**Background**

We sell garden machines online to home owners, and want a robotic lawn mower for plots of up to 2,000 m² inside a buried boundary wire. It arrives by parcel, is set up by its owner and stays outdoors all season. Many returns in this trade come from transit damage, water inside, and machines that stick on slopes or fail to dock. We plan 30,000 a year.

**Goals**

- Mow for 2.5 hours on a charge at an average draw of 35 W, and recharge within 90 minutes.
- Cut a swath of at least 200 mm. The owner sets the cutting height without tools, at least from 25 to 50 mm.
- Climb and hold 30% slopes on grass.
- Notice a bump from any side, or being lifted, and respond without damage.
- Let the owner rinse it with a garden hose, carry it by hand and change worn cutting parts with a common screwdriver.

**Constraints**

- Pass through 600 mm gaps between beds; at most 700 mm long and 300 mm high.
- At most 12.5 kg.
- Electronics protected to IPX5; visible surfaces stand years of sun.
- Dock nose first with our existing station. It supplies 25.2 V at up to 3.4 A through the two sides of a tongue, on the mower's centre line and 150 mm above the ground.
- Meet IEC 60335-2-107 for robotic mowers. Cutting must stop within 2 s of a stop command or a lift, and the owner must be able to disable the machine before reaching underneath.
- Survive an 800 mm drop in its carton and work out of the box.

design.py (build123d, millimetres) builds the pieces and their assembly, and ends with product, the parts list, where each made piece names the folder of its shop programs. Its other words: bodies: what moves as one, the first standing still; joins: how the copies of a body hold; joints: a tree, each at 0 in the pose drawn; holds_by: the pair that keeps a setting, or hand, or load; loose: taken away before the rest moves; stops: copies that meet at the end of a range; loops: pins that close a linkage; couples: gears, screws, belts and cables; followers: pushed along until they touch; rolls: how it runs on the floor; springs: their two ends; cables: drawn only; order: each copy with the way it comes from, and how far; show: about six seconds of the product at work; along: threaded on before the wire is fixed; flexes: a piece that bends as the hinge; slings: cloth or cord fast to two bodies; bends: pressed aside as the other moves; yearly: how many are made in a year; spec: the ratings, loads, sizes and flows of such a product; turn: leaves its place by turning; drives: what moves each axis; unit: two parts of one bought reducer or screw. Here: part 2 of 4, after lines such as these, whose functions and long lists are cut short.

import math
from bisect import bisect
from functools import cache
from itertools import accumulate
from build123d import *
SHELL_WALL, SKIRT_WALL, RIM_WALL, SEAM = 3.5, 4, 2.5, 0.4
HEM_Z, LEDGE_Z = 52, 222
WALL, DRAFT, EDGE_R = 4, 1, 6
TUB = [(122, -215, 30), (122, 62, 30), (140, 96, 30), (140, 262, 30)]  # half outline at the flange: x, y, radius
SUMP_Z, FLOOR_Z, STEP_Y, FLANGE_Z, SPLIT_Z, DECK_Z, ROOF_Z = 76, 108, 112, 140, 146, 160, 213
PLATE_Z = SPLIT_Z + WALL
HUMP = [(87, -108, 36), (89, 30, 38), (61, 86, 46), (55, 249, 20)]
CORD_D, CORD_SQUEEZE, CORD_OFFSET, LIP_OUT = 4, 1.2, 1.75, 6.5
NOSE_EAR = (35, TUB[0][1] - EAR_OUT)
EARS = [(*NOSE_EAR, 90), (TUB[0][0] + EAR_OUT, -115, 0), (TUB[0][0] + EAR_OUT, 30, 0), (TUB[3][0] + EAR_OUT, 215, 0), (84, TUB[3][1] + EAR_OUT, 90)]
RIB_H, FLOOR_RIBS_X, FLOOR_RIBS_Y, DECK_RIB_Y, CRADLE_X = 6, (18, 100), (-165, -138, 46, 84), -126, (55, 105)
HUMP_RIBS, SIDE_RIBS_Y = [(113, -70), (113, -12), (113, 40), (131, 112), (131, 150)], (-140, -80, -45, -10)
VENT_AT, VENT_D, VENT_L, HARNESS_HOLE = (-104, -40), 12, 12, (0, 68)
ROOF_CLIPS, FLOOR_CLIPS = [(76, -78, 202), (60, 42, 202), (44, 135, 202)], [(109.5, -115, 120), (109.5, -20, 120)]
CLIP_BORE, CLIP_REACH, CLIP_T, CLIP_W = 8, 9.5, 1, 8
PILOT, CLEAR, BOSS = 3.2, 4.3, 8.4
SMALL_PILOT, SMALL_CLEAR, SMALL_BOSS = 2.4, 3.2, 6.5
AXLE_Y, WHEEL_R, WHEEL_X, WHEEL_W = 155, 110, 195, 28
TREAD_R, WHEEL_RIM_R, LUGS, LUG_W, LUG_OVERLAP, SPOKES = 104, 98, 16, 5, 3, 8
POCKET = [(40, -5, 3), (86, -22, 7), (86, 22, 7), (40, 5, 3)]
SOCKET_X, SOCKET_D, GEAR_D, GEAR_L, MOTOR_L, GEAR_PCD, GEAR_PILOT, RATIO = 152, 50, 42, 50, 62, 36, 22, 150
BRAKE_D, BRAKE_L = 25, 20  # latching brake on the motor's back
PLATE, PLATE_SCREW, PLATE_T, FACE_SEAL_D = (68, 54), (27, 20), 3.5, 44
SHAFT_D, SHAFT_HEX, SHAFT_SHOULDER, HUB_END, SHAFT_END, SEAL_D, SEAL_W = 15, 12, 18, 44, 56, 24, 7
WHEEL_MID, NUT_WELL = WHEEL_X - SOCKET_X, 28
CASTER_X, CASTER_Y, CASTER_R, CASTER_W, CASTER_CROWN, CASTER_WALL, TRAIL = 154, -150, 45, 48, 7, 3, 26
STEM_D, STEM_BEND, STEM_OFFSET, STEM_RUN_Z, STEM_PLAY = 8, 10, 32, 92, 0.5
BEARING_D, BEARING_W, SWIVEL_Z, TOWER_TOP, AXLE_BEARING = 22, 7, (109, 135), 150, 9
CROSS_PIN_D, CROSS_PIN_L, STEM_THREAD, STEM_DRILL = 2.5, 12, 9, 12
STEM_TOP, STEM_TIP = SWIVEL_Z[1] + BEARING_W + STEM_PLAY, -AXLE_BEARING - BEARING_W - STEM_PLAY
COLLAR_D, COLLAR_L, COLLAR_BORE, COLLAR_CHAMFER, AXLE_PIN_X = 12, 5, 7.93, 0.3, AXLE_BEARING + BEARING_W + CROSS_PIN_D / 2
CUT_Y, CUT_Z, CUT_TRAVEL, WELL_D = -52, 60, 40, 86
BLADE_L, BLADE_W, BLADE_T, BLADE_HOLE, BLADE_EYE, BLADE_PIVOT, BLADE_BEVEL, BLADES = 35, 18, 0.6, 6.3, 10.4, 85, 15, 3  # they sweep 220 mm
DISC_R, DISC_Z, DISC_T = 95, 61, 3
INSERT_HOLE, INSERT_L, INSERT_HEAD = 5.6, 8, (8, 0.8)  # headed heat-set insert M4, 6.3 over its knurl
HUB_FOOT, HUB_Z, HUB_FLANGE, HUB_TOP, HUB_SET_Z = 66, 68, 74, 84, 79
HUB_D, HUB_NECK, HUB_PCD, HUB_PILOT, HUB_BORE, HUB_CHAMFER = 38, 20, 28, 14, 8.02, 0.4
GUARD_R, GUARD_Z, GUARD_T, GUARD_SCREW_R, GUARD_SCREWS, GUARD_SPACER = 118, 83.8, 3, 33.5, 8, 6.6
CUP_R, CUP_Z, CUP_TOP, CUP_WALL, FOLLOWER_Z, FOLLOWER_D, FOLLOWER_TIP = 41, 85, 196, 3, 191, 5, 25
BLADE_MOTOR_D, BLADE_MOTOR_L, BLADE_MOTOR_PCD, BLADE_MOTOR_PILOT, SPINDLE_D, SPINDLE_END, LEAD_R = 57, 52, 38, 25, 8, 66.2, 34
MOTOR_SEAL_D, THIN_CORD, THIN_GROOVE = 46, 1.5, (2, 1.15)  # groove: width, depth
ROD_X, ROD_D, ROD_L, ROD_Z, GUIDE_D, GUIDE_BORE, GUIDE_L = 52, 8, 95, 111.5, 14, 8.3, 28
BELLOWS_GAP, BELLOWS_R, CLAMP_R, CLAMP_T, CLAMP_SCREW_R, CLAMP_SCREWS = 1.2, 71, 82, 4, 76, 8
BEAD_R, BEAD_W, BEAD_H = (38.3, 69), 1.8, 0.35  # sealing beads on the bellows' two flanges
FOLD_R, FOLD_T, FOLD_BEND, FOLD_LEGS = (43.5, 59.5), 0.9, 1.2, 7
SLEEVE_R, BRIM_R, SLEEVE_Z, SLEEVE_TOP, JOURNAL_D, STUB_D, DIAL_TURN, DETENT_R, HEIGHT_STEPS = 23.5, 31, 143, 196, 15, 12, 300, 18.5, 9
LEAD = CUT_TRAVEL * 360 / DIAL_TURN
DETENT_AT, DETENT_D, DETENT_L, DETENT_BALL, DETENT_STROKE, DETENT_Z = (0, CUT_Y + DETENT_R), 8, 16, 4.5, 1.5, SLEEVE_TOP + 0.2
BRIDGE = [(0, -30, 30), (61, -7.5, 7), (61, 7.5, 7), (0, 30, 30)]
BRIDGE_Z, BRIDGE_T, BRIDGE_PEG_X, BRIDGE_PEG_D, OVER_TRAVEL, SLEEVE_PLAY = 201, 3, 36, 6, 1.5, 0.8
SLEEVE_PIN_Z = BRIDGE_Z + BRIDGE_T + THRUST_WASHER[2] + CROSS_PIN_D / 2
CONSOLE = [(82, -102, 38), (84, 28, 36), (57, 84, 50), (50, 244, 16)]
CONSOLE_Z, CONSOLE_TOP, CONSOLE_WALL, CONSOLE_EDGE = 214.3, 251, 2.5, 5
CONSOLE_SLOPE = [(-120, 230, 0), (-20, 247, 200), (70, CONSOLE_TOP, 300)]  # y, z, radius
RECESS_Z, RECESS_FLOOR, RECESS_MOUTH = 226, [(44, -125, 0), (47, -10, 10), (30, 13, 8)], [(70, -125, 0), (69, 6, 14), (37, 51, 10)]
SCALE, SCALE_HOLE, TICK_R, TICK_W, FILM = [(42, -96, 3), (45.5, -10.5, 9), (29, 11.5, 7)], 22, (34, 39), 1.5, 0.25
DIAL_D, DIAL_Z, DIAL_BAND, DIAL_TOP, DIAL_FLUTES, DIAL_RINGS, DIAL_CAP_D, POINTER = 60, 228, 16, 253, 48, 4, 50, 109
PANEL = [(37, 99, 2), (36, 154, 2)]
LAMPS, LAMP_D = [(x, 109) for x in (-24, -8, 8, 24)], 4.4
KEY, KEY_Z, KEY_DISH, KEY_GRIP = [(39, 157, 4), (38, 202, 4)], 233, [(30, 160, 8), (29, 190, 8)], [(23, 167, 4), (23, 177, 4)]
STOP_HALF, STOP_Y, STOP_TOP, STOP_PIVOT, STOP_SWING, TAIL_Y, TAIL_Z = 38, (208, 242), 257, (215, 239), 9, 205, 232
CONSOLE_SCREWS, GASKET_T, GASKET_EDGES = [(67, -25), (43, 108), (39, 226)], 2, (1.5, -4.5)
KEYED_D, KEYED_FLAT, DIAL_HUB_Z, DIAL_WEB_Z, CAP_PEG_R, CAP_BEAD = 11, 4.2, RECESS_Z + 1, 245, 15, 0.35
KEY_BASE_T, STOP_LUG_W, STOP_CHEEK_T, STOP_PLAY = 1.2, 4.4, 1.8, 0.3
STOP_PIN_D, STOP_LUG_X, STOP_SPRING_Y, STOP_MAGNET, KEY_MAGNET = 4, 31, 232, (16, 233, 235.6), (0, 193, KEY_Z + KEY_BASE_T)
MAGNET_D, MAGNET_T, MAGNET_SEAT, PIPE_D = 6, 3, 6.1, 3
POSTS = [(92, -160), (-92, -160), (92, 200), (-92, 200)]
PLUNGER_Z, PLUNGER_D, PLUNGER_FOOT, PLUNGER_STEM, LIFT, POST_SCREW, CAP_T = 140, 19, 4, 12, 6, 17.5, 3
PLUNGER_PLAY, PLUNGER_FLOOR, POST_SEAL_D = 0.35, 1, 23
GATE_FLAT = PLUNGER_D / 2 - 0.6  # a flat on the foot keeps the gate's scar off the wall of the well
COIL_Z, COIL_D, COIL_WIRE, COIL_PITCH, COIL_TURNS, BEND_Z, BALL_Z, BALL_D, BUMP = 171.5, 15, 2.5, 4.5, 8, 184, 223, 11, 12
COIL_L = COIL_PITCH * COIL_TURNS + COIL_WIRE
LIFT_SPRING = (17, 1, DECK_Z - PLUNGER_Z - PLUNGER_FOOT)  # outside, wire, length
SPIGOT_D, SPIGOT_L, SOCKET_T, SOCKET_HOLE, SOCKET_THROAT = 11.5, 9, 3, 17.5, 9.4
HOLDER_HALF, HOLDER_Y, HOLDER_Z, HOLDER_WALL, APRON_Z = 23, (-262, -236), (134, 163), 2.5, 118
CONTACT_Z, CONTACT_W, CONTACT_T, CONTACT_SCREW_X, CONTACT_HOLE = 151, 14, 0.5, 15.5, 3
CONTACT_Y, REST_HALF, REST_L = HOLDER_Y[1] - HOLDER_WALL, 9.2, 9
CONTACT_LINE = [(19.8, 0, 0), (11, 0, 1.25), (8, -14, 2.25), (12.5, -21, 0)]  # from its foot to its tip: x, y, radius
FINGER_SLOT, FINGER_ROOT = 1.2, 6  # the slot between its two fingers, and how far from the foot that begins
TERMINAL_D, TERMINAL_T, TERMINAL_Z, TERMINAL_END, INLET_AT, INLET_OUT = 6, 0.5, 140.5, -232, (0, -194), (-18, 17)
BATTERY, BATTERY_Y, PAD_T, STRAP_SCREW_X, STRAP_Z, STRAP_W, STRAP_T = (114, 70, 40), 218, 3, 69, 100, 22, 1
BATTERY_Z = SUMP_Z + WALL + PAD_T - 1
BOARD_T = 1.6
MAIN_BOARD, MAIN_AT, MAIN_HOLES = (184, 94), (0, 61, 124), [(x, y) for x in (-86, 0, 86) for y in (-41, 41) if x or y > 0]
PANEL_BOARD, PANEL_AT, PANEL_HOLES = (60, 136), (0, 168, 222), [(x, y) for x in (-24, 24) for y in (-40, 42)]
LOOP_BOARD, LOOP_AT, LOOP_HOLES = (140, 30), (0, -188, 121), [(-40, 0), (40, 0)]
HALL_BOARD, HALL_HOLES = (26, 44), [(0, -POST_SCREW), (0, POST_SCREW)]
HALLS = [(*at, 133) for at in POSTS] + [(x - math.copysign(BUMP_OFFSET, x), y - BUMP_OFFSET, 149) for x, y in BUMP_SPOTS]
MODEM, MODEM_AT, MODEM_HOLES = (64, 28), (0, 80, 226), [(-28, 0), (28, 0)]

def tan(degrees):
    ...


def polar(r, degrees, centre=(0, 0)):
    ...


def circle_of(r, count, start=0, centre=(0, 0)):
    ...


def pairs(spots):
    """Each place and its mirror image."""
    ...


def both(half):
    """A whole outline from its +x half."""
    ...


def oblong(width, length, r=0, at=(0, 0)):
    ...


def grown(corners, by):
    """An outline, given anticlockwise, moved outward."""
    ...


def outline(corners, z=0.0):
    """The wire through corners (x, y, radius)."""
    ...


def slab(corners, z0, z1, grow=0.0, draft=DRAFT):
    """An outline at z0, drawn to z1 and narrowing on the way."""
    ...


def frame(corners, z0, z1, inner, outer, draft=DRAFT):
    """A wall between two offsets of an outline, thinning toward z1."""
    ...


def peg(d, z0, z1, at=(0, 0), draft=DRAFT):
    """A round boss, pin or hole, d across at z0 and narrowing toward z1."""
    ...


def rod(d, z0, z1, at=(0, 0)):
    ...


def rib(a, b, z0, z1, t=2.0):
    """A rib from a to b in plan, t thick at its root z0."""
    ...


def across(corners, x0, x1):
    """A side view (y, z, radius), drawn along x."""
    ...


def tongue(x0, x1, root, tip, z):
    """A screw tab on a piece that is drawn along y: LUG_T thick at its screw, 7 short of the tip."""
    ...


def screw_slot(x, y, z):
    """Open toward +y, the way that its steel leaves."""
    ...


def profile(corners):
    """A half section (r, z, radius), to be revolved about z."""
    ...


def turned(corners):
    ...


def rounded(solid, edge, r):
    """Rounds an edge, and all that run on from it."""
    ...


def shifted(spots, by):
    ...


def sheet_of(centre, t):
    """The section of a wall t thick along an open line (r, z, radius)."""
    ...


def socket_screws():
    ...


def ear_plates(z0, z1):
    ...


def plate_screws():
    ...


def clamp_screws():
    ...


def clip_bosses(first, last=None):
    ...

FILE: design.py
def rod_seat(floor, mouth, d):
    """A seat that grips over a short land at its floor, with a lead-in."""
    lead = math.copysign(0.8, mouth - floor)
    land = floor + math.copysign(min(7, abs(mouth - floor) - 1), lead)
    wide = d / 2 + abs(mouth - lead - land) * tan(2)
    return turned([(0, floor), (d / 2, floor), (d / 2, land), (wide, mouth - lead), (wide + 0.5, mouth), (0, mouth)])


def dome(inside=0.0):
    """The deck and hump of the upper chassis as a solid, or the room that lies so far inside them."""
    deck = slab(both(TUB), SPLIT_Z, DECK_Z - inside, -0.5 - inside, 3)
    hump = slab(both(HUMP), ROOF_Z - inside, DECK_Z - 5, 2 - inside, -2)
    return rounded(deck, deck.edges().sort_by(Axis.Z)[-1], EDGE_R - inside).fuse(rounded(hump, hump.edges().sort_by(Axis.Z)[-1], WALL + 0.5 - inside))


def hall_screws():
    return [(x, y + step, z) for x, y, z in HALLS for _, step in HALL_HOLES]


def make_upper_chassis():
    rim, deck, roof, clips = both(TUB), DECK_Z - WALL, ROOF_Z - WALL, clip_bosses(len(FLOOR_CLIPS))
    with BuildPart() as chassis:
        add([dome(), slab(rim, SPLIT_Z, PLATE_Z, LIP_OUT, 0), *ear_plates(SPLIT_Z, PLATE_Z)])
        add([rib((-x, y), (x, y), DECK_Z - 1, DECK_Z + 12, 2.6) for x, y in HUMP_RIBS])
        add(dome(WALL), mode=Mode.SUBTRACT)
        add(frame(rim, SPLIT_Z, FLANGE_Z + CORD_D - CORD_SQUEEZE, CORD_OFFSET - 1.7, CORD_OFFSET + 1.7))
        # wells of the shell posts
        add([peg(PLUNGER_D + 6, deck + 1, PLUNGER_Z - 2.5, at, 0.8) for at in POSTS])
        add([peg(SMALL_BOSS + 0.6, deck + 1, z + BOARD_T, (x, y)) for x, y, z in hall_screws()])
        add([rib((x, y - POST_SCREW), (x, y + POST_SCREW), deck + 1, PLUNGER_Z, 2.2) for x, y in POSTS])
        # two pointed pegs find the height bridge; bosses of the cable clips
        point = [(0, BRIDGE_Z - 4), (1.2, BRIDGE_Z - 4), (BRIDGE_PEG_D / 2 - 0.1, BRIDGE_Z), (BRIDGE_PEG_D / 2 + 0.05, roof + 1), (0, roof + 1)]
        add([Pos(x, CUT_Y) * turned(point) for x in (-BRIDGE_PEG_X, BRIDGE_PEG_X)] + [peg(SMALL_BOSS + 0.3, roof + 1, z, (x, y)) for x, y, z in clips])
        add(rib((3 - TUB[0][0], DECK_RIB_Y), (TUB[0][0] - 3, DECK_RIB_Y), deck + 1, deck - RIB_H, 2.4))
        # holes
        add([peg(PLUNGER_D + PLUNGER_PLAY, PLUNGER_Z, DECK_Z + 1, at, -0.8) for at in POSTS], mode=Mode.SUBTRACT)
        groove = turned(oblong(*THIN_GROOVE, 0, ((POST_SEAL_D + THIN_CORD) / 2, DECK_Z - THIN_GROOVE[1] / 2)))
        add([Pos(*at) * groove for at in POSTS], mode=Mode.SUBTRACT)
        holes = [peg(SMALL_PILOT, DECK_Z, DECK_Z - 11.5, at) for at in socket_screws()] + [peg(SMALL_PILOT, z + BOARD_T, min(z + BOARD_T + 11.5, DECK_Z - 2), (x, y)) for x, y, z in hall_screws()]
        holes += [rod(CLEAR, SPLIT_Z, PLATE_Z, (x, y)) for x, y, _ in pairs(EARS)] + [rod(CLEAR, roof, ROOF_Z, at) for at in pairs(CONSOLE_SCREWS)]
        holes += [peg(SMALL_PILOT, z, roof + 1, (x, y)) for x, y, z in clips] + [peg(2.6, ROOF_Z, BRIDGE_Z, (x, CUT_Y)) for x in (-BRIDGE_PEG_X, BRIDGE_PEG_X)]
        holes += [peg(JOURNAL_D + 4.5, roof, ROOF_Z, (0, CUT_Y), 20), rod(DETENT_D + 2, roof, ROOF_Z, DETENT_AT)]
        holes += [rod(VENT_D + 0.2, deck, DECK_Z, at) for at in (VENT_AT, INLET_AT)] + [slab(oblong(40, 18, 6, HARNESS_HOLE), roof, ROOF_Z, draft=-3)]
        add(holes, mode=Mode.SUBTRACT)
    return chassis.part


def make_seal_cord():
    path = outline(grown(both(TUB), CORD_OFFSET), FLANGE_Z + CORD_D / 2)
    with BuildPart() as cord:
        sweep(Face(Wire.make_circle(CORD_D / 2, Plane(path @ 0, z_dir=path % 0))), path)
    return cord.part


def make_vent():
    r, (width, depth) = VENT_D / 2, THIN_GROOVE
    with BuildPart() as vent:
        revolve(profile([(3, -VENT_L), (r - 0.8, -VENT_L), (r, 0.8 - VENT_L), (r, depth), (r + width, depth), (r + width, 0), (9, 0), (9, 2.5), (8, 2.5), (8, 7, 1.5),
                         (0, 7.5), (0, 5), (3, 5)]), Axis.Z)
        with BuildSketch(Plane.XY.offset(2.5)):
            RegularPolygon(8.5, 6, major_radius=False, rotation=30)
        extrude(amount=3)
    return vent.part


def make_cable_clip():
    with BuildPart() as clip:
        with BuildSketch(Plane.XZ):
            with Locations((CLIP_REACH, CLIP_T)):
                Circle(CLIP_BORE / 2 + CLIP_T)
                Rectangle(CLIP_REACH + CLIP_W / 2, 2 * CLIP_T, align=(Align.MAX, Align.CENTER))
                Circle(CLIP_BORE / 2, mode=Mode.SUBTRACT)
        extrude(amount=CLIP_W / 2, both=True)
        Hole(SMALL_CLEAR / 2)
    return clip.part


# ================================================================ shell posts
def coil_wire(turns, play=0.0):
    """So many turns of the post spring's wire, from its foot on z = 0."""
    path = Edge.make_helix(COIL_PITCH, COIL_PITCH * turns, (COIL_D - COIL_WIRE) / 2 + 1.6 * play, center=(0, 0, COIL_WIRE / 2))
    return Solid.sweep(Face(Wire.make_circle(COIL_WIRE / 2 + play, Plane(path @ 0, z_dir=path % 0))), Wire([path]), is_frenet=True)


def spigot_thread(foot):
    """The turns of the round thread that the spring is screwed onto, until its end butts at foot: 0.7 deep, running out at the spigot's tip."""
    turn = coil_wire(1, 0.05)
    return [foot * Pos(Z=k * COIL_PITCH) * turn for k in range(math.ceil(SPIGOT_L / COIL_PITCH) + 1)]


def plunger_bore():
    """The magnet is pushed down it onto a thin floor, 0.1 tight."""
    grip, land, top = MAGNET_D / 2 - 0.05, PLUNGER_FLOOR + MAGNET_T, COIL_Z + SPIGOT_L - PLUNGER_Z
    return Pos(Z=PLUNGER_Z) * turned([(0, PLUNGER_FLOOR), (grip, PLUNGER_FLOOR), (grip, land), (MAGNET_D / 2 + 0.1, land + 1), (3.5, top), (0, top)])


def make_plunger():
    foot, collar, spigot = PLUNGER_Z + PLUNGER_FOOT, DECK_Z - LIFT, SPIGOT_D / 2
    stem, top = PLUNGER_STEM / 2, COIL_Z + SPIGOT_L
    with BuildPart() as plunger:
        revolve(profile([(0, PLUNGER_Z), (PLUNGER_D / 2 - 0.5, PLUNGER_Z), (PLUNGER_D / 2, PLUNGER_Z + 2), (PLUNGER_D / 2, foot), (7.15, foot), (7, collar), (stem, collar),
                         (stem, COIL_Z - 3), (spigot, COIL_Z - 1), (spigot, top - 1), (spigot - 0.9, top), (0, top)]), Axis.Z)
        add([plunger_bore(), *spigot_thread(Pos(Z=COIL_Z))], mode=Mode.SUBTRACT)
        split(bisect_by=Plane.XZ.offset(-GATE_FLAT))
    return plunger.part


def post_flange(z0, z1):
    """Lies on a post's two screws."""
    plate = slab([(0, -POST_SCREW - 10.5, 4.5), (17, 0, 13), (0, POST_SCREW + 10.5, 4.5), (-17, 0, 13)], z0, z1, draft=0)
    return plate.cut(*(rod(SMALL_CLEAR, z0, z1, at) for at in HALL_HOLES))


def make_post_cap():
    with BuildPart() as cap:
        add([post_flange(DECK_Z, DECK_Z + CAP_T), peg(18, DECK_Z + CAP_T, DECK_Z + CAP_T + 4)])
        add(rod_seat(DECK_Z + CAP_T + 4, DECK_Z, PLUNGER_STEM + 0.2), mode=Mode.SUBTRACT)
    return cap.part


def make_coil(outer, wire, length):
    with BuildPart() as coil:
        with BuildSketch():
            Circle(outer / 2)
            Circle(outer / 2 - wire, mode=Mode.SUBTRACT)
        extrude(amount=length)
    return coil.part


def make_lift_spring():
    return make_coil(*LIFT_SPRING)


def make_post_spring():
    with BuildPart() as spring:
        add(coil_wire(COIL_TURNS))
    return spring.part


def make_ball_stud():
    seat, spigot, ball = COIL_Z + COIL_L, SPIGOT_D / 2, BALL_D / 2
    with BuildPart() as stud:
        revolve(profile([(0, seat - SPIGOT_L), (spigot - 0.9, seat - SPIGOT_L), (spigot, seat - SPIGOT_L + 1),
                         (spigot, seat + 0.2), (8, seat + 0.2), (8, seat + 2.5), (3.7, seat + 2.5, 1), (3.7, BALL_Z), (0, BALL_Z)]), Axis.Z)
        with Locations((0, 0, BALL_Z)):
            Sphere(ball)
        add([peg(4.4, seat - SPIGOT_L, BALL_Z + 2), *spigot_thread(Pos(Z=seat) * Rot(X=180))], mode=Mode.SUBTRACT)
    return stud.part


def make_post_boot():
    foot, top = DECK_Z + CAP_T, COIL_Z + COIL_L + 2.5
    folds = [(9.6 + 2.6 * (k % 2), foot + 4 + k * (top - foot - 8) / 10, 0) for k in range(11)]
    with BuildPart() as boot:
        revolve(profile([(8.7, foot), (8.7, foot + 3), *((r - 0.6, z) for r, z, _ in folds), (7.75, top - 2.5), (7.75, top), (9.2, top), *((r + 0.6, z) for r, z, _ in folds[::-1]), (10.2, foot)]), Axis.Z)
    return boot.part


def make_ball_socket():
    seat, ball = LEDGE_Z - SHELL_WALL, BALL_D / 2
    with BuildPart() as socket:
        add(post_flange(seat - SOCKET_T, seat))
        revolve(profile([(0, seat), (SOCKET_HOLE / 2 - 0.1, seat), (SOCKET_HOLE / 2 - 0.4, BALL_Z + ball + 3, 7.5), (0, BALL_Z + ball + 3)]), Axis.Z)
        with Locations((0, 0, BALL_Z)):
            Sphere(ball + 0.05, mode=Mode.SUBTRACT)
        revolve(profile([(0, seat - SOCKET_T), (8, seat - SOCKET_T), (SOCKET_THROAT / 2, BALL_Z - 3.4), (SOCKET_THROAT / 2, BALL_Z), (0, BALL_Z)]), Axis.Z, mode=Mode.SUBTRACT)
    return socket.part


# ================================================================ charging nose
def holder_face():
    """On the back of the contact holder: z points forward, y up."""
    return Plane((0, HOLDER_Y[1], 0), x_dir=(1, 0, 0), z_dir=(0, -1, 0))


def holder_box(inside, z0, z1):
    return holder_face() * slab(oblong(2 * HOLDER_HALF, HOLDER_Z[1] - HOLDER_Z[0], 3.5, (0, sum(HOLDER_Z) / 2)), z0, z1, -inside, -0.8 if inside else 0.8)


def make_contact_holder():
    depth, (x, y) = HOLDER_Y[1] - HOLDER_Y[0], NOSE_EAR
    with BuildPart() as holder:
        add(holder_box(0, 0, depth))
        add(holder_face() * slab(oblong(2 * HOLDER_HALF - 0.6, HOLDER_Z[0] + 4 - APRON_Z, 1, (0, (HOLDER_Z[0] + 4 + APRON_Z) / 2)), 0, HOLDER_WALL, draft=0))
        add([holder_face() * rib((side * (HOLDER_HALF - 1.7), APRON_Z + 1), (side * (HOLDER_HALF - 1.7), HOLDER_Z[0] + 2.4), 1, depth - 1, 2.2) for side in (1, -1)])
        add([tongue(side * (HOLDER_HALF - 1.5), side * (x + 7), HOLDER_Y[1] - 2, y + 6.8, PLATE_Z) for side in (1, -1)])
        add([holder_face() * peg(SMALL_BOSS, 1, -6, (side * CONTACT_SCREW_X, CONTACT_Z - CONTACT_HOLE)) for side in (1, -1)])
        add(holder_box(HOLDER_WALL, HOLDER_WALL, depth), mode=Mode.SUBTRACT)
        # two ribs hold the contacts apart under preload; the station's tongue enters between them
        rests = [CONTACT_Z + way * (CONTACT_W / 2 - 1) for way in (1, -1)]
        add([holder_face() * rib((-REST_HALF, z), (REST_HALF, z), HOLDER_WALL, HOLDER_WALL + REST_L, 1.6) for z in rests])
        add([screw_slot(side * x, y, PLATE_Z) for side in (1, -1)], mode=Mode.SUBTRACT)
        # each contact has a screw, a peg against turning, and a window for its terminal
        for x in (-CONTACT_SCREW_X, CONTACT_SCREW_X):
            add(holder_face() * peg(SMALL_CLEAR - 0.1, HOLDER_WALL, HOLDER_WALL + 1.5, (x, CONTACT_Z + CONTACT_HOLE)))
            window = slab(oblong(TERMINAL_D + 1, TERMINAL_D, 1, (x, TERMINAL_Z)), 0, HOLDER_WALL, draft=-DRAFT)
            add([holder_face() * hole for hole in (rod(SMALL_PILOT, HOLDER_WALL, -7, (x, CONTACT_Z - CONTACT_HOLE)), window)], mode=Mode.SUBTRACT)
    return holder.part


def make_charging_contact():
    """Its foot lies on y = 0."""
    path = [(x, y - CONTACT_T / 2, r) for x, y, r in CONTACT_LINE]
    with BuildPart() as contact:
        extrude(Face(outline(sheet_of(path, CONTACT_T))), CONTACT_W / 2, both=True)
        add([Plane.XZ * rod(SMALL_CLEAR, -1, 1, (CONTACT_SCREW_X, z)) for z in (-CONTACT_HOLE, CONTACT_HOLE)], mode=Mode.SUBTRACT)
        fingers = oblong(40, FINGER_SLOT, 0, (-FINGER_ROOT - 20, 0))
        add(across(fingers, 0, CONTACT_LINE[0][0]), mode=Mode.SUBTRACT)
    return contact.part

def make_ring_terminal():
    """Its ring lies on y = 0, and its barrel is bent back under the contact."""
    drop = TERMINAL_Z - CONTACT_Z + CONTACT_HOLE
    with BuildPart() as terminal:
        with BuildSketch(Plane.XZ):
            Circle(TERMINAL_D / 2)
            Rectangle(3, -drop, align=(Align.CENTER, Align.MAX))
            Circle(SMALL_CLEAR / 2, mode=Mode.SUBTRACT)
        extrude(amount=TERMINAL_T)
        with BuildSketch(Plane.XZ.offset(TERMINAL_T)):
            with Locations((0, drop)):
                Circle(1.8)
        extrude(amount=CONTACT_Y - CONTACT_T - TERMINAL_T - TERMINAL_END)
    return terminal.part


def make_charge_socket():
    r, (width, depth) = VENT_D / 2, THIN_GROOVE
    with BuildPart() as socket:
        revolve(profile([(0, -VENT_L), (r - 0.8, -VENT_L), (r, 0.8 - VENT_L), (r, depth), (r + width, depth), (r + width, 0), (9, 0), (9, 3), (5, 3), (5, 10.5), (4.5, 11), (0, 11)]), Axis.Z)
        add(slab(oblong(2, 2, 0, (5, 0)), 3, 10, draft=0))
    return socket.part


def make_charge_plug():
    """A key sets its polarity; its leads leave toward -y."""
    with BuildPart() as plug:
        revolve(profile([(5.5, 3), (8, 3), (8, INLET_OUT[1] + 5, 3), (0, INLET_OUT[1] + 5), (0, 11), (5, 11), (5, 3.5)]), Axis.Z)
        add(Pos(Z=INLET_OUT[1]) * Rot(X=90) * rod(9, 0, -INLET_OUT[0]))
        add(slab(oblong(2.2, 2.2, 0, (5, 0)), 3, 10.5, draft=0), mode=Mode.SUBTRACT)
    return plug.part


# ================================================================ battery and boards
def make_battery():
    with BuildPart() as battery:
        Box(*BATTERY, align=(Align.CENTER, Align.CENTER, Align.MIN))
        fillet(battery.edges().filter_by(Axis.Y), 9)
    return battery.part


def make_battery_pad():
    with BuildPart() as pad:
        with BuildSketch():
            RectangleRounded(*BATTERY[:2], 2)
        extrude(amount=PAD_T)
    return pad.part


def strap_line():
    half, top = BATTERY[0] / 2 + 2, BATTERY_Z + BATTERY[2] + STRAP_T / 2
    return both([(STRAP_SCREW_X + 7, STRAP_Z + STRAP_T / 2, 0), (half, STRAP_Z + STRAP_T / 2, 2), (half, top, 2)])


def make_battery_strap():
    with BuildPart() as strap:
        extrude(profile(sheet_of(strap_line(), STRAP_T)), STRAP_W / 2, both=True)
        add([rod(CLEAR, STRAP_Z, STRAP_Z + STRAP_T, (x, 0)) for x in (-STRAP_SCREW_X, STRAP_SCREW_X)], mode=Mode.SUBTRACT)
    return strap.part


def make_board(size, holes):
    with BuildPart() as board:
        with BuildSketch():
            RectangleRounded(*size, 2)
            with Locations(holes):
                Circle(SMALL_CLEAR / 2, mode=Mode.SUBTRACT)
        extrude(amount=BOARD_T)
    return board.part


def make_main_board():
    return make_board(MAIN_BOARD, MAIN_HOLES)


def make_panel_board():
    return make_board(PANEL_BOARD, PANEL_HOLES)


def make_loop_board():
    return make_board(LOOP_BOARD, LOOP_HOLES)


def make_hall_board():
    return make_board(HALL_BOARD, HALL_HOLES)


def make_modem():
    with BuildPart() as modem:
        add(make_board(MODEM, MODEM_HOLES))
        add([slab(oblong(18, 18, 2, (-11, 0)), BOARD_T, BOARD_T + 4, draft=0), slab(oblong(20, 22, 0.5, (11, 0)), BOARD_T, BOARD_T + 2.4, draft=0)])
        add(slab(oblong(14, 5, 0, (0, -6)), 0, -4, draft=0))
    return modem.part


# ================================================================ wheel drive, along z from the socket's face
def gear_screws():
    return circle_of(GEAR_PCD / 2, 4, 45)


def make_wheel_motor():
    back, r = -GEAR_L - MOTOR_L, GEAR_D / 2 - 0.3
    with BuildPart() as motor:
        revolve(profile([(0, back - BRAKE_L), (BRAKE_D / 2, back - BRAKE_L, 1), (BRAKE_D / 2, back), (r, back, 1.5), (r, -GEAR_L), (2.55, -GEAR_L), (2.55, -GEAR_L - 7), (10.5, -GEAR_L - 7), (10.5, back + 13), (2.55, back + 13),
                         (2.55, back - BRAKE_L + 6), (0, back - BRAKE_L + 6)]), Axis.Z)
    return motor.part


def make_wheel_rotor():
    back = -GEAR_L - MOTOR_L
    with BuildPart() as rotor:
        revolve(profile([(0, back - BRAKE_L + 6.1), (2.5, back - BRAKE_L + 6.1), (2.5, back + 13.1), (10, back + 13.1), (10, -GEAR_L - 7.1), (2.5, -GEAR_L - 7.1), (2.5, -GEAR_L + 1),
                         (4, -GEAR_L + 1), (4, -GEAR_L + 7), (0, -GEAR_L + 7)]), Axis.Z)
    return rotor.part


def make_gearbox():
    with BuildPart() as gearbox:
        revolve(profile([(17.5, -GEAR_L), (GEAR_D / 2, -GEAR_L), (GEAR_D / 2, 0, 0.5), (GEAR_PILOT / 2, 0), (GEAR_PILOT / 2, 2, 0.5), (SHAFT_D / 2 + 0.03, 2),
                         (SHAFT_D / 2 + 0.03, -18), (17.5, -18)]), Axis.Z)
        add([rod(4, 0, -9, at) for at in gear_screws()], mode=Mode.SUBTRACT)
    return gearbox.part


def make_wheel_shaft():
    with BuildPart() as shaft:
        revolve(profile([(0, -GEAR_L + 7.5), (4.5, -GEAR_L + 7.5), (4.5, -GEAR_L + 0.2), (17, -GEAR_L + 0.2), (17, -18.1), (SHAFT_D / 2, -18.1), (SHAFT_D / 2, SHAFT_SHOULDER - 0.4),
                         (SHAFT_D / 2 - 0.2, SHAFT_SHOULDER), (4, SHAFT_SHOULDER), (4, SHAFT_END - 0.8), (3.2, SHAFT_END), (0, SHAFT_END)]), Axis.Z)
        with BuildSketch(Plane.XY.offset(SHAFT_SHOULDER)):
            RegularPolygon(SHAFT_HEX / 2, 6, major_radius=False)
        extrude(amount=HUB_END - SHAFT_SHOULDER - 0.3)
    return shaft.part


def make_motor_flange():
    top, groove = PLATE_T + SEAL_W + 1, FACE_SEAL_D / 2 + 1
    with BuildPart() as flange:
        with BuildSketch():
            RectangleRounded(*PLATE, 7)
        extrude(amount=PLATE_T)
        add([peg(SEAL_D + 4.6, PLATE_T, top), frame(oblong(*PLATE, 7), PLATE_T, PLATE_T + 4, -2, 0)])
        add([rib((-PLATE[0] / 2 + 1, 0), (PLATE[0] / 2 - 1, 0), PLATE_T, PLATE_T + 3.5), rib((0, -PLATE[1] / 2 + 1), (0, PLATE[1] / 2 - 1), PLATE_T, PLATE_T + 3.5)])
        revolve(profile([(0, 0), (GEAR_PILOT / 2 + 0.4, 0), (GEAR_PILOT / 2 + 0.05, 0.5), (GEAR_PILOT / 2 + 0.05, PLATE_T), (SEAL_D / 2 - 0.05, PLATE_T),
                         (SEAL_D / 2 - 0.05, top - 0.8), (SEAL_D / 2 + 0.4, top), (0, top)]), Axis.Z, mode=Mode.SUBTRACT)
        revolve(profile([(groove - 1.3, 0), (groove + 1.3, 0), (groove + 1.3, 1.55), (groove - 1.3, 1.55)]), Axis.Z, mode=Mode.SUBTRACT)
        add([rod(CLEAR, 0, PLATE_T, at) for at in plate_screws() + gear_screws()], mode=Mode.SUBTRACT)
    return flange.part


def make_shaft_seal():
    """DIN 3760, type AS; its open side lies on z = 0."""
    r, out = SHAFT_D / 2, SEAL_D / 2
    with BuildPart() as seal:
        revolve(profile([(out - 0.3, 0), (out, 0.7), (out, SEAL_W - 0.5), (out - 0.3, SEAL_W), (r, SEAL_W - 0.2), (r, SEAL_W - 0.7), (r + 1.3, SEAL_W - 1.9), (r - 0.2, 2),
                         (r + 1.5, 0.4), (r + 2.4, 0.9), (r + 2.1, SEAL_W - 2), (out - 1.2, SEAL_W - 2), (out - 1.2, 0)]), Axis.Z)
    return seal.part


def wheel_web(depth):
    """The outer face of the wheel, or what lies so far under it."""
    face = WHEEL_MID + WHEEL_W / 2
    return [(NUT_WELL / 2 + 1, face - depth), (34, face - depth), (92, face - 3 - depth), (WHEEL_RIM_R - 1, face - 3 - depth)]


def wheel_pockets(grow):
    face = WHEEL_MID + WHEEL_W / 2
    return [Rot(Z=360 * (k + 0.5) / SPOKES) * slab(POCKET, face - 14 - grow, face + 1, grow - 3, -12) for k in range(SPOKES)]


def make_wheel():
    inner, face, rim, well = WHEEL_MID - WHEEL_W / 2, WHEEL_MID + WHEEL_W / 2, WHEEL_RIM_R, NUT_WELL / 2
    with BuildPart() as wheel:
        # web, rim with the bead that keys the tread, and hub
        revolve(profile([(0, SHAFT_SHOULDER), (10, SHAFT_SHOULDER), (10.4, HUB_END - 3.5), (well + 3, HUB_END - 3.5), (well + 3.3, face - 3.5), *wheel_web(3.5)[1:3],
                         (rim - 3.7, face - 6.5), (rim - 3.2, inner), (rim - 0.3, inner), (rim, WHEEL_MID - 1.5), (rim + 1.5, WHEEL_MID - 1.5), (rim + 1.5, WHEEL_MID + 1.5),
                         (rim, WHEEL_MID + 1.5), (rim - 0.3, face), (rim - 3.2, face), (rim - 3.7, face - 3), *wheel_web(0)[2:0:-1], (well, face), (well - 0.2, HUB_END), (0, HUB_END)]), Axis.Z)
        under = turned([(0, 0), (rim - 1, 0), *wheel_web(1.7)[::-1], (well + 1, HUB_END - 1.7), (0, HUB_END - 1.7)])
        spokes = [rib(polar(9, a), polar(rim - 2, a), face, inner + 1, 3) for a in range(0, 360, 360 // SPOKES)]
        add(Compound(spokes) & under)
        add(Compound(wheel_pockets(3)) & under)
        add(wheel_pockets(0), mode=Mode.SUBTRACT)
        hexagon = [(*at, 0) for at in circle_of((SHAFT_HEX + 0.05) / math.sqrt(3), 6)]
        add([slab(hexagon, (SHAFT_SHOULDER + HUB_END) / 2, end, draft=-0.55) for end in (SHAFT_SHOULDER, HUB_END)], mode=Mode.SUBTRACT)
    return wheel.part


def make_tread():
    inner, face, rim = WHEEL_MID - WHEEL_W / 2, WHEEL_MID + WHEEL_W / 2, WHEEL_RIM_R
    lug = oblong(WHEEL_R - TREAD_R + 2, LUG_W, 0.8, ((WHEEL_R + TREAD_R) / 2 - 1, 0))
    with BuildPart() as tread:
        revolve(profile([(rim - 0.3, inner), (TREAD_R - 0.3, inner, 1), (TREAD_R, WHEEL_MID), (TREAD_R - 0.3, face, 1), (rim - 0.3, face), (rim, WHEEL_MID + 1.5),
                         (rim + 1.5, WHEEL_MID + 1.5), (rim + 1.5, WHEEL_MID - 1.5), (rim, WHEEL_MID - 1.5)]), Axis.Z)
        rows = [slab(lug, WHEEL_MID, WHEEL_MID + way * (WHEEL_W / 2 - 0.2)).fuse(slab(lug, WHEEL_MID, WHEEL_MID - way * LUG_OVERLAP)) for way in (1, -1)]
        add([Rot(Z=180 * k / LUGS) * rows[k % 2] for k in range(2 * LUGS)])
    return tread.part


def make_wheel_cap():
    face, r = WHEEL_MID + WHEEL_W / 2, NUT_WELL / 2
    with BuildPart() as cap:
        revolve(profile([(r - 1.9, face - 7), (r - 0.5, face - 7), (r + 0.35, face - 5.5), (r + 0.15, face - 4), (r + 0.2, face), (r + 2, face), (r + 2, face + 2.5, 1.5), 
                         (0, face + 3), (0, face + 1), (r - 2.1, face + 0.6)]), Axis.Z)
    return cap.part


# ================================================================ casters
def caster_skin(depth):
    """Half the wheel's outline, from its middle plane to the axle."""
    half, r = CASTER_W / 2 - depth, CASTER_R - depth
    return [(r, 0, 0), (r - 0.2, 9, 34 - depth), (r - CASTER_CROWN + 0.4 * depth, half, 5 - depth), (0, half, 0)]


def make_caster_half():
    half, seat, step = CASTER_W / 2, BEARING_D / 2 - 0.03, CASTER_R - CASTER_WALL
    with BuildPart() as shell:
        revolve(profile([(0, 0), *caster_skin(0)]), Axis.Z)
        revolve(profile([(13.6, 0), *caster_skin(CASTER_WALL)[:-1], (14, half - CASTER_WALL)]), Axis.Z, mode=Mode.SUBTRACT)
        ribs = [rib(polar(13, a), polar(CASTER_R, a), half, 0.3, 2.2) for a in range(30, 360, 60)]
        add(Compound(ribs) & turned([(0, 0), *caster_skin(1.5)]))
        revolve(profile([(0, 0), (9.8, 0), (10, AXLE_BEARING), (seat, AXLE_BEARING), (seat, AXLE_BEARING + BEARING_W), (11.3, AXLE_BEARING + BEARING_W + 0.6),
                         (11.5, half), (0, half)]), Axis.Z, mode=Mode.SUBTRACT)
        # a lip round half of the rim enters a rebate in the other shell
        revolve(Rot(Z=5) * profile([(step + 0.1, -1.5), (step + 1.1, -1.5), (step + 1.25, 0), (step, 0)]), Axis.Z, 170)
        revolve(Rot(Z=184) * profile([(step - 0.3, 0), (step + 1.3, 0), (step + 1.15, 1.7), (step - 0.2, 1.7)]), Axis.Z, 172, mode=Mode.SUBTRACT)
    return shell.part


def stem_path():
    """About the swivel axis: down, out over the wheel, down to the axle and in."""
    return [(0, 0, STEM_TOP), (0, 0, STEM_RUN_Z), (STEM_OFFSET, 0, STEM_RUN_Z), (STEM_OFFSET, TRAIL, CASTER_R), (STEM_TIP, TRAIL, CASTER_R)]


def make_caster_stem():
    with BuildPart() as stem:
        with BuildLine() as path:
            FilletPolyline(stem_path(), radius=STEM_BEND)
        with BuildSketch(Plane.XY.offset(STEM_TOP)):
            Circle(STEM_D / 2)
        sweep(path=path.line)
        tapped = turned([(0, 0), (2, 0), (2, STEM_THREAD), (1.65, STEM_THREAD), (1.65, STEM_DRILL - 1), (0, STEM_DRILL)])
        add([Pos(Z=STEM_TOP) * Rot(X=180) * tapped, Pos(STEM_TIP, TRAIL, CASTER_R) * Rot(Y=90) * tapped], mode=Mode.SUBTRACT)
        add(Pos(AXLE_PIN_X, TRAIL, CASTER_R) * rod(CROSS_PIN_D, -5, 5), mode=Mode.SUBTRACT)
    return stem.part


def make_stem_collar():
    """Pressed on, it is the lower bearing's shoulder, and leaves the stem whole where it bends most."""
    with BuildPart() as collar:
        add(make_ring(COLLAR_BORE, COLLAR_D, COLLAR_L))
        chamfer(collar.edges().filter_by(GeomType.CIRCLE).group_by(Axis.Z)[0], COLLAR_CHAMFER)
    return collar.part


def make_dust_cap():
    with BuildPart() as cap:
        revolve(profile([(9.7, -5), (11, -5), (11.75, -3.6), (11.55, -2.4), (11.6, 0), (14, 0), (14, 2, 1), (0, 2), (0, 0.2), (9.5, 0.2)]), Axis.Z)
    return cap.part


# ================================================================ cutter, about the spindle
def blade_places():
    return [Rot(Z=360 * k / BLADES) * Pos(BLADE_PIVOT, 0) for k in range(BLADES)]


def blade_motor_screws():
    return circle_of(BLADE_MOTOR_PCD / 2, 4)


def guard_screws():
    return circle_of(GUARD_SCREW_R, GUARD_SCREWS, 180 / GUARD_SCREWS)


def hub_screws():
    return circle_of(HUB_PCD / 2, 3, 60)


def make_blade_motor():
    face = CUP_Z + CUP_WALL
    top, r, bore = face + BLADE_MOTOR_L, BLADE_MOTOR_D / 2, SPINDLE_D / 2 + 1.03
    with BuildPart() as motor:
        revolve(profile([(bore, face - 2), (BLADE_MOTOR_PILOT / 2, face - 2, 0.4), (BLADE_MOTOR_PILOT / 2, face), (r, face, 1), (r, top, 2), (0, top), (0, top - 3), (bore, top - 3),
                         (bore, top - 11), (14, top - 11), (14, face + 10), (bore, face + 10)]), Axis.Z)
        add(slab(oblong(12, 10, 2, (0, LEAD_R - 2.5)), top - 22, top - 8, draft=0))
        add([rod(4, face, face + 8, at) for at in blade_motor_screws()], mode=Mode.SUBTRACT)
    return motor.part


def make_blade_rotor():
    face, r = CUP_Z + CUP_WALL, SPINDLE_D / 2
    top = face + BLADE_MOTOR_L
    with BuildPart() as rotor:
        revolve(profile([(2, SPINDLE_END), (r - 0.4, SPINDLE_END), (r, SPINDLE_END + 0.4), (r, HUB_TOP), (r + 1, HUB_TOP), (r + 1, face + 10.1), (13.5, face + 10.1),
                         (13.5, top - 11.1), (r + 1, top - 11.1), (r + 1, top - 3.1), (0, top - 3.1), (0, SPINDLE_END + 10), (2, SPINDLE_END + 10)]), Axis.Z)
        add(slab(oblong(2, SPINDLE_D, 0, (r + 0.5, 0)), SPINDLE_END, HUB_TOP, draft=0), mode=Mode.SUBTRACT)
    return rotor.part


def cup_body(inside):
    return peg(2 * (CUP_R - inside), CUP_TOP, CUP_Z + inside, draft=0.8)


def follower_axis():
    """At the follower pin's tip, z pointing outward."""
    return Pos(0, -FOLLOWER_TIP, FOLLOWER_Z) * Rot(X=90)


def lead_slot(grow=0.0):
    """The way out of the cup for the motor's two leads."""
    return slab(oblong(12 + 2 * grow, 12, 0, (0, CUP_R - 1)), CUP_TOP - GUIDE_L - 3, CUP_TOP, draft=-2)


def make_motor_cup():
    floor, guide = CUP_Z + CUP_WALL, CUP_TOP - GUIDE_L
    with BuildPart() as cup:
        add([cup_body(0), slab(oblong(10, 12, 1, (0, -CUP_R - 1)), CUP_TOP, FOLLOWER_Z - 5)])
        add([peg(GUIDE_D + 0.4, CUP_TOP, guide, (x, 0)) for x in (-ROD_X, ROD_X)] + [rib((-ROD_X, 0), (ROD_X, 0), CUP_TOP, guide + 0.5, 4)])
        add(cup_body(CUP_WALL), mode=Mode.SUBTRACT)
        add([peg(BOSS, floor - 1, floor + 9, at) for at in guard_screws()])
        add(lead_slot(), mode=Mode.SUBTRACT)
        holes = [rod(GUIDE_BORE, guide, CUP_TOP, (x, 0)) for x in (-ROD_X, ROD_X)] + [follower_axis() * rod(FOLLOWER_D + 0.1, 10, 30)]
        holes += [peg(PILOT, CUP_Z, CUP_Z + 10, at) for at in guard_screws()] + [rod(CLEAR, CUP_Z, floor, at) for at in blade_motor_screws()]
        add(holes + [rod(BLADE_MOTOR_PILOT + 0.2, CUP_Z, floor)], mode=Mode.SUBTRACT)
        # the motor's O-ring lies outside its screws
        revolve(profile(oblong(*THIN_GROOVE, 0, ((MOTOR_SEAL_D + THIN_CORD) / 2, floor - THIN_GROOVE[1] / 2))), Axis.Z, mode=Mode.SUBTRACT)
    return cup.part


def under_brim(r0, r1, top, bottom, start, lean=0.0):
    """A right-handed helical band, from top to bottom under the face that the follower rides on; it starts so many degrees before the lowest setting."""
    slope = math.atan(LEAD / (2 * math.pi * (FOLLOWER_TIP + 0.5)))
    z = FOLLOWER_Z - FOLLOWER_D / 2 / math.cos(slope) - CUT_TRAVEL - LEAD * start / 360
    face = Face(Wire.make_polygon([(r, depth * tan(lean), z - depth) for r, depth in ((r0, top), (r1, top), (r1, bottom), (r0, bottom))]))
    path = Edge.make_helix(LEAD, LEAD * (start + DIAL_TURN + 12) / 360, BRIM_R, center=(0, 0, z))
    return Rot(Z=270 - DIAL_TURN - start) * Solid.sweep(face, Wire([path]), is_frenet=True)


def sleeve_body(inside):
    return peg(2 * (SLEEVE_R - inside), SLEEVE_Z, SLEEVE_TOP - inside, draft=0.9)


def keyed_end(z0, z1, play=0.0):
    """The flatted end of the sleeve's stem; its flat faces the pointer."""
    flat = Rot(Z=POINTER) * slab(oblong(4, 12, 0, (KEYED_FLAT + play + 2, 0)), z0, z1, draft=-0.6)
    return peg(KEYED_D + 2 * play, z0, z1, draft=0.8).cut(flat)


def sleeve_pin_axis():
    return Pos(Z=SLEEVE_PIN_Z) * Rot(X=90)


def make_height_sleeve():
    with BuildPart() as sleeve:
        add(sleeve_body(0).cut(sleeve_body(3)).cut(under_brim(15, 35, 1.5, 60, 32, 3)))
        add(under_brim(SLEEVE_R - 2.4, BRIM_R, 0, 3, 12))
        add([peg(JOURNAL_D, SLEEVE_TOP, CONSOLE_Z, draft=0.8), peg(STUB_D, CONSOLE_Z, DIAL_Z, draft=0.8), keyed_end(DIAL_Z, DIAL_WEB_Z)])
        # the lug that ends the dial's turn at the detent's boss, and a dimple for each step
        stop = polar(DETENT_R, 90 + (360 - DIAL_TURN) / 2)
        add(peg(7.2, SLEEVE_TOP, SLEEVE_TOP + 4, stop).cut(peg(3.6, SLEEVE_TOP + 4, SLEEVE_TOP, stop)))
        add([peg(4.3, SLEEVE_TOP, SLEEVE_TOP - 1.6, polar(DETENT_R, 90 - DIAL_TURN * k / (HEIGHT_STEPS - 1)), 45) for k in range(HEIGHT_STEPS)], mode=Mode.SUBTRACT)
        add([peg(7.4, SLEEVE_TOP - 3, DIAL_Z - 2.5), peg(PILOT, DIAL_WEB_Z, DIAL_Z + 0.5)], mode=Mode.SUBTRACT)
        add(sleeve_pin_axis() * rod(CROSS_PIN_D, -JOURNAL_D, JOURNAL_D), mode=Mode.SUBTRACT)
    return sleeve.part


def make_height_bridge():
    top, foot, socket_top = BRIDGE_Z + BRIDGE_T, CUP_TOP + OVER_TRAVEL, ROOF_Z - WALL - 0.3
    detent, rods, boss_end = (0, DETENT_R), pairs([(ROD_X, 0)]), SLEEVE_TOP + SLEEVE_PLAY
    with BuildPart() as bridge:
        add([slab(both(BRIDGE), top, BRIDGE_Z), frame(both(BRIDGE), BRIDGE_Z, foot, -2.4, -BRIDGE_T * tan(DRAFT))])
        add([peg(GUIDE_D + 0.5, top, end, at) for at in rods for end in (foot, socket_top)])
        # the sleeve's bearing, and the detent's boss, which is also the stop for the sleeve's lug
        add([peg(JOURNAL_D + 6, BRIDGE_Z, boss_end), peg(12.1, BRIDGE_Z, boss_end, detent), peg(14.5, top, socket_top, detent)])
        holes = [Pos(*at) * rod_seat(ROD_Z + ROD_L, foot, ROD_D - 0.05) for at in rods] + [rod_seat(top, boss_end, JOURNAL_D + 0.1)]
        holes += [peg(BRIDGE_PEG_D + 0.3, BRIDGE_Z, top, at, -5) for at in pairs([(BRIDGE_PEG_X, 0)])]
        add(holes + [rod(DETENT_D, boss_end, socket_top, detent)], mode=Mode.SUBTRACT)
    return bridge.part


def bellows_line():
    """The middle of its folds, from the cup's flange to the chassis's; it opens by the cutter's travel with a third of the cutter's weight."""
    low, high = CUP_Z - BELLOWS_GAP / 2, FLOOR_Z - BELLOWS_GAP / 2
    turns = [(FOLD_R[k % 2], low + k * (high - low) / FOLD_LEGS + way * FOLD_BEND, FOLD_BEND - 0.1) for k in range(1, FOLD_LEGS) for way in (-1, 1)]
    return [(FOLD_R[0], low, 0), *turns, (FOLD_R[1] + 1, high, 0)]


def make_bellows():
    folds = bellows_line()
    with BuildPart() as bellows:
        revolve(profile(sheet_of(folds, FOLD_T)), Axis.Z)
        for (r, z, _), edge, lap, bead in zip((folds[0], folds[-1]), (26, BELLOWS_R), (1, -1), BEAD_R):
            revolve(profile(sheet_of([(edge, z, 0), (r + lap, z, 0)], BELLOWS_GAP)), Axis.Z)
            face = z + BELLOWS_GAP / 2
            revolve(profile([(bead - BEAD_W / 2, face), (bead + BEAD_W / 2, face), (bead + BEAD_W / 4, face + BEAD_H), (bead - BEAD_W / 4, face + BEAD_H)]), Axis.Z)
        add([rod(GUARD_SPACER + 0.2, CUP_Z - 3, CUP_Z + 1, at) for at in guard_screws()], mode=Mode.SUBTRACT)
    return bellows.part


def make_bellows_clamp():
    bottom = FLOOR_Z - CLAMP_T
    with BuildPart() as clamp:
        revolve(profile([(62, bottom), (CLAMP_R - 0.1, bottom), (CLAMP_R, FLOOR_Z - 2), (CLAMP_R, FLOOR_Z), (BELLOWS_R + 0.3, FLOOR_Z), (BELLOWS_R + 0.3, FLOOR_Z - BELLOWS_GAP),
                         (61.8, FLOOR_Z - BELLOWS_GAP, 1)]), Axis.Z)
        add([rod(CLEAR, bottom, FLOOR_Z, at) for at in clamp_screws()], mode=Mode.SUBTRACT)
    return clamp.part


def guard_line():
    return [(25, GUARD_Z - GUARD_T / 2, 0), (102, GUARD_Z - GUARD_T / 2, 8), (GUARD_R - 1.7, CUT_Z + 11, 5), (GUARD_R - 1.5, CUT_Z + 4, 0)]


def make_guard():
    with BuildPart() as guard:
        revolve(profile(sheet_of(guard_line(), GUARD_T)), Axis.Z)
        add([rod(GUARD_SPACER, GUARD_Z, CUP_Z, at) for at in guard_screws()] + [rib(polar(64, a), polar(98, a), GUARD_Z - 1, GUARD_Z + 4) for a in range(0, 360, 30)])
        # a ring under the bellows' bead keeps it pressed between the screws
        r, under = BEAD_R[0] + 0.7, GUARD_Z - GUARD_T
        revolve(profile([(r - 1.1, under), (r - 0.95, under - 6), (r + 0.95, under - 6), (r + 1.1, under)]), Axis.Z)
        add([rod(CLEAR, GUARD_Z - GUARD_T, CUP_Z, at) for at in guard_screws()], mode=Mode.SUBTRACT)
    return guard.part


def make_blade_hub():
    bore, pilot, flange, neck, c = HUB_BORE / 2, HUB_PILOT / 2, HUB_D / 2, HUB_NECK / 2, HUB_CHAMFER
    with BuildPart() as hub:
        revolve(profile([(bore + c, HUB_FOOT), (pilot - c, HUB_FOOT), (pilot, HUB_FOOT + c), (pilot, HUB_Z), (flange - c, HUB_Z), (flange, HUB_Z + c), (flange, HUB_FLANGE - c),
                         (flange - c, HUB_FLANGE), (neck, HUB_FLANGE), (neck, HUB_TOP - c), (neck - c, HUB_TOP), (bore + c, HUB_TOP), (bore, HUB_TOP - c), (bore, HUB_FOOT + c)]), Axis.Z)
        add([rod(4, HUB_Z, HUB_FLANGE, at) for at in hub_screws()] + [Pos(0, 0, HUB_SET_Z) * Rot(Y=90) * rod(4, 0, HUB_NECK)], mode=Mode.SUBTRACT)
    return hub.part


def disc_line():
    high, low = HUB_Z - DISC_T / 2, DISC_Z + DISC_T / 2
    return [(HUB_PILOT / 2 + 0.05, high, 0), (24, high, 10), (45, low, 10), (DISC_R, low, 0)]


def make_blade_disc():
    top, pivots = DISC_Z + DISC_T, [tuple(place.position)[:2] for place in blade_places()]
    with BuildPart() as disc:
        revolve(profile(sheet_of(disc_line(), DISC_T)), Axis.Z)
        add([peg(11.5, top - 1, DISC_Z + INSERT_L, at) for at in pivots] + [rib(polar(30, a), polar(DISC_R - 6, a), top - 0.5, top + 4) for a in range(0, 360, 60)])
        add([rod(INSERT_HOLE, DISC_Z, DISC_Z + INSERT_L, at) for at in pivots] + [rod(CLEAR, HUB_Z - DISC_T, HUB_Z, at) for at in hub_screws()], mode=Mode.SUBTRACT)
    return disc.part


def make_blade():
    """Bevelled along both long edges; x points outward from its pivot."""
    bevel, half = BLADE_T / tan(BLADE_BEVEL), BLADE_W / 2
    with BuildPart() as blade:
        add(across([(-half, 0), (half, 0), (half - bevel, BLADE_T), (bevel - half, BLADE_T)], -BLADE_EYE, BLADE_L - BLADE_EYE))
        Hole(BLADE_HOLE / 2)
    return blade.part


def make_blade_screw():
    """M4 shoulder screw; its shoulder seats on z = 0."""
    shoulder = DISC_Z - CUT_Z
    with BuildPart() as screw:
        revolve(profile([(0, -6), (1.6, -6), (2, -5.5), (2, 0), (3, 0), (3, shoulder), (5.5, shoulder), (5.5, shoulder + 2.4, 1.6), (0, shoulder + 2.4)]), Axis.Z)
        # cross recess, for the owner's screwdriver
        add([slab(oblong(*size), shoulder + 2.4, shoulder + 0.2, draft=8) for size in ((4.4, 1.2), (1.2, 4.4))], mode=Mode.SUBTRACT)
    return screw.part


# ================================================================ console
def dial_recess(inside):
    floor, mouth = outline(grown(both(RECESS_FLOOR), 0.4 * inside), RECESS_Z - inside), outline(grown(both(RECESS_MOUTH), 1.6 * inside), CONSOLE_TOP + 1)
    return Solid.make_loft([floor, mouth], ruled=True)


def console_body(inside=0.0):
    """The console as a solid, or the room that lies so far inside it."""
    side = [(y, z - inside, r) for y, z, r in CONSOLE_SLOPE] + [(260, CONSOLE_TOP - inside, 0), (260, 200, 0), (CONSOLE_SLOPE[0][0], 200, 0)]
    body = slab(both(CONSOLE), CONSOLE_Z, CONSOLE_TOP + 5, -inside, 3) & across(side, -100, 100)
    body = rounded(body, body.edges().filter_by(Axis.X).group_by(Axis.Z)[-1].sort_by(Axis.Y)[-1], CONSOLE_EDGE - inside)
    tail = across([(TAIL_Y - inside, CONSOLE_TOP + 1, 0), (TAIL_Y + 1.2 - inside, TAIL_Z - inside, 1 + inside), (260, TAIL_Z - inside, 0), (260, CONSOLE_TOP + 1, 0)], -60, 60)
    top = across(side, -100, 100).cut(dial_recess(inside))
    top = top if inside else rounded(top, top.edges().sort_by_distance((0, RECESS_MOUTH[-1][1], CONSOLE_TOP))[0], CONSOLE_EDGE)
    return (body & top).cut(tail, slab(both(KEY), CONSOLE_TOP + 1, KEY_Z - inside, 0.35 + inside))


def stop_axis():
    return Pos(0, *STOP_PIVOT) * Rot(Y=90)


def console_bosses():
    """x, y, the boss's end, its diameter and its hole."""
    boards = [(x, y, at[2] + BOARD_T) for holes, at in ((PANEL_HOLES, PANEL_AT), (MODEM_HOLES, MODEM_AT)) for x, y in shifted(holes, at)]
    return [(x, y, ROOF_Z, BOSS - 0.4, PILOT) for x, y in pairs(CONSOLE_SCREWS)] + [(*at, SMALL_BOSS - 0.5, SMALL_PILOT) for at in boards]

def make_console():
    with BuildPart() as console:
        add(console_body().cut(console_body(CONSOLE_WALL)))
        tubes = [peg(d, z, CONSOLE_TOP, (x, y), -0.8).cut(peg(hole, z, CONSOLE_TOP, (x, y), 0.8)) for x, y, z, d, hole in console_bosses()]
        add(Compound(tubes) & console_body(1).fuse(slab(both(CONSOLE), CONSOLE_Z, ROOF_Z, -1, 0)))
        add([peg(2.1, TAIL_Z - CONSOLE_WALL, TAIL_Z - 1.5, (x, y)) for x, y, _, _, hole in console_bosses() if y > TAIL_Y and hole < PILOT], mode=Mode.SUBTRACT)
        # seat of the dial's stem and its O-ring
        add(peg(JOURNAL_D + 5, RECESS_Z - 1, ROOF_Z, (0, CUT_Y)))
        seat = turned([(0, ROOF_Z), (JOURNAL_D / 2 + 0.6, ROOF_Z), (JOURNAL_D / 2 + 0.15, CONSOLE_Z), (JOURNAL_D / 2 + 0.1, CONSOLE_Z + 2.8), (STUB_D / 2 + 0.15, CONSOLE_Z + 2.8),
                       (STUB_D / 2, RECESS_Z), (0, RECESS_Z)])
        add(Pos(0, CUT_Y) * seat, mode=Mode.SUBTRACT)
        # hinge lugs and spring seat of the stop key
        add([slab(oblong(STOP_LUG_W, 9, 1, (x, STOP_PIVOT[0] + 1)), TAIL_Z - 1, STOP_PIVOT[1] + 4.5) for x in (-STOP_LUG_X, STOP_LUG_X)] + [peg(4, TAIL_Z - 1, TAIL_Z + 3, (0, STOP_SPRING_Y), 5)])
        add(stop_axis() * rod(STOP_PIN_D - 0.05, -STOP_HALF, STOP_HALF), mode=Mode.SUBTRACT)
        add([slab(both(PANEL), CONSOLE_TOP - FILM, CONSOLE_TOP + 1, 0.2, 0), *(rod(PIPE_D + 0.1, CONSOLE_TOP - 5, CONSOLE_TOP, at) for at in LAMPS)], mode=Mode.SUBTRACT)
        # rain drains from the safety key's pocket to the tail
        add(slab(oblong(4, 10, 0, (0, TAIL_Y - 1.5)), TAIL_Z + 0.2, CONSOLE_TOP + 1, draft=-DRAFT), mode=Mode.SUBTRACT)
    return console.part


def make_console_gasket():
    with BuildPart() as gasket:
        extrude(Face(outline(grown(both(CONSOLE), GASKET_EDGES[0]))), GASKET_T, (0, 0, 1))
        extrude(Face(outline(grown(both(CONSOLE), GASKET_EDGES[1]))), GASKET_T, (0, 0, 1), mode=Mode.SUBTRACT)
    return gasket.part


def make_panel_film():
    with BuildPart() as film:
        extrude(Face(outline(both(PANEL))), FILM, (0, 0, 1))
        add([rod(LAMP_D, 0, FILM, at) for at in LAMPS], mode=Mode.SUBTRACT)
    return film.part


def ticks():
    """One for each step of the cutting height: both ends of it."""
    return [[polar(r, POINTER + DIAL_TURN * k / (HEIGHT_STEPS - 1), (0, CUT_Y)) for r in TICK_R] for k in range(HEIGHT_STEPS)]


def make_scale_film():
    with BuildPart() as film:
        with BuildSketch():
            add(Face(outline(both(SCALE))))
            with Locations((0, CUT_Y)):
                Circle(SCALE_HOLE / 2, mode=Mode.SUBTRACT)
            for a, b in ticks():
                SlotCenterPoint(((a[0] + b[0]) / 2, (a[1] + b[1]) / 2), b, TICK_W, mode=Mode.SUBTRACT)
        extrude(amount=FILM)
    return film.part


def make_light_pipe():
    with BuildPart() as pipe:
        revolve(profile([(0, -24), (PIPE_D / 2 - 0.3, -24), (PIPE_D / 2, -23.5), (PIPE_D / 2, 0), (2, 0), (2, 0.5, 0.3), (0, 0.5)]), Axis.Z)
    return pipe.part


def make_dial():
    r, cap, band, pitch = DIAL_D / 2, DIAL_CAP_D / 2, DIAL_Z + DIAL_BAND, DIAL_BAND / DIAL_RINGS
    web = DIAL_WEB_Z + 2.5
    star = [polar(r + rise, 360 * (k + step) / DIAL_FLUTES) for k in range(DIAL_FLUTES) for step, rise in ((0, -1), (0.5, 0.2))]
    rings = [(r + rise, DIAL_Z + pitch * (k + step)) for k in range(DIAL_RINGS) for step, rise in ((0, -1.1), (0.4, -0.1), (0.6, -0.1))]
    with BuildPart() as dial:
        revolve(profile([(r - 3.4, DIAL_Z), (r - 1.05, DIAL_Z), (r - 1.05, band), (r - 0.6, band), (r - 0.8, DIAL_TOP - 3, 4), (cap, DIAL_TOP - 2.5), (cap, web + 1.9),
                         (cap + CAP_BEAD + 0.1, web + 1.1), (cap + CAP_BEAD + 0.1, web), (0, web), (0, DIAL_HUB_Z), (7.8, DIAL_HUB_Z), (8.1, DIAL_WEB_Z), (r - 3.7, DIAL_WEB_Z)]), Axis.Z)
        add(Solid.extrude(Face(outline(star, DIAL_Z)), (0, 0, DIAL_BAND)) & turned([(r - 2, DIAL_Z), *rings, (r - 1.1, band), (r - 2, band)]))
        add([keyed_end(DIAL_Z, DIAL_WEB_Z, 0.05), peg(STUB_D + 0.4, DIAL_HUB_Z, DIAL_Z), rod(CLEAR, DIAL_WEB_Z, web), rod(2.7, DIAL_WEB_Z, web, polar(CAP_PEG_R, POINTER + 180))], mode=Mode.SUBTRACT)
    return dial.part
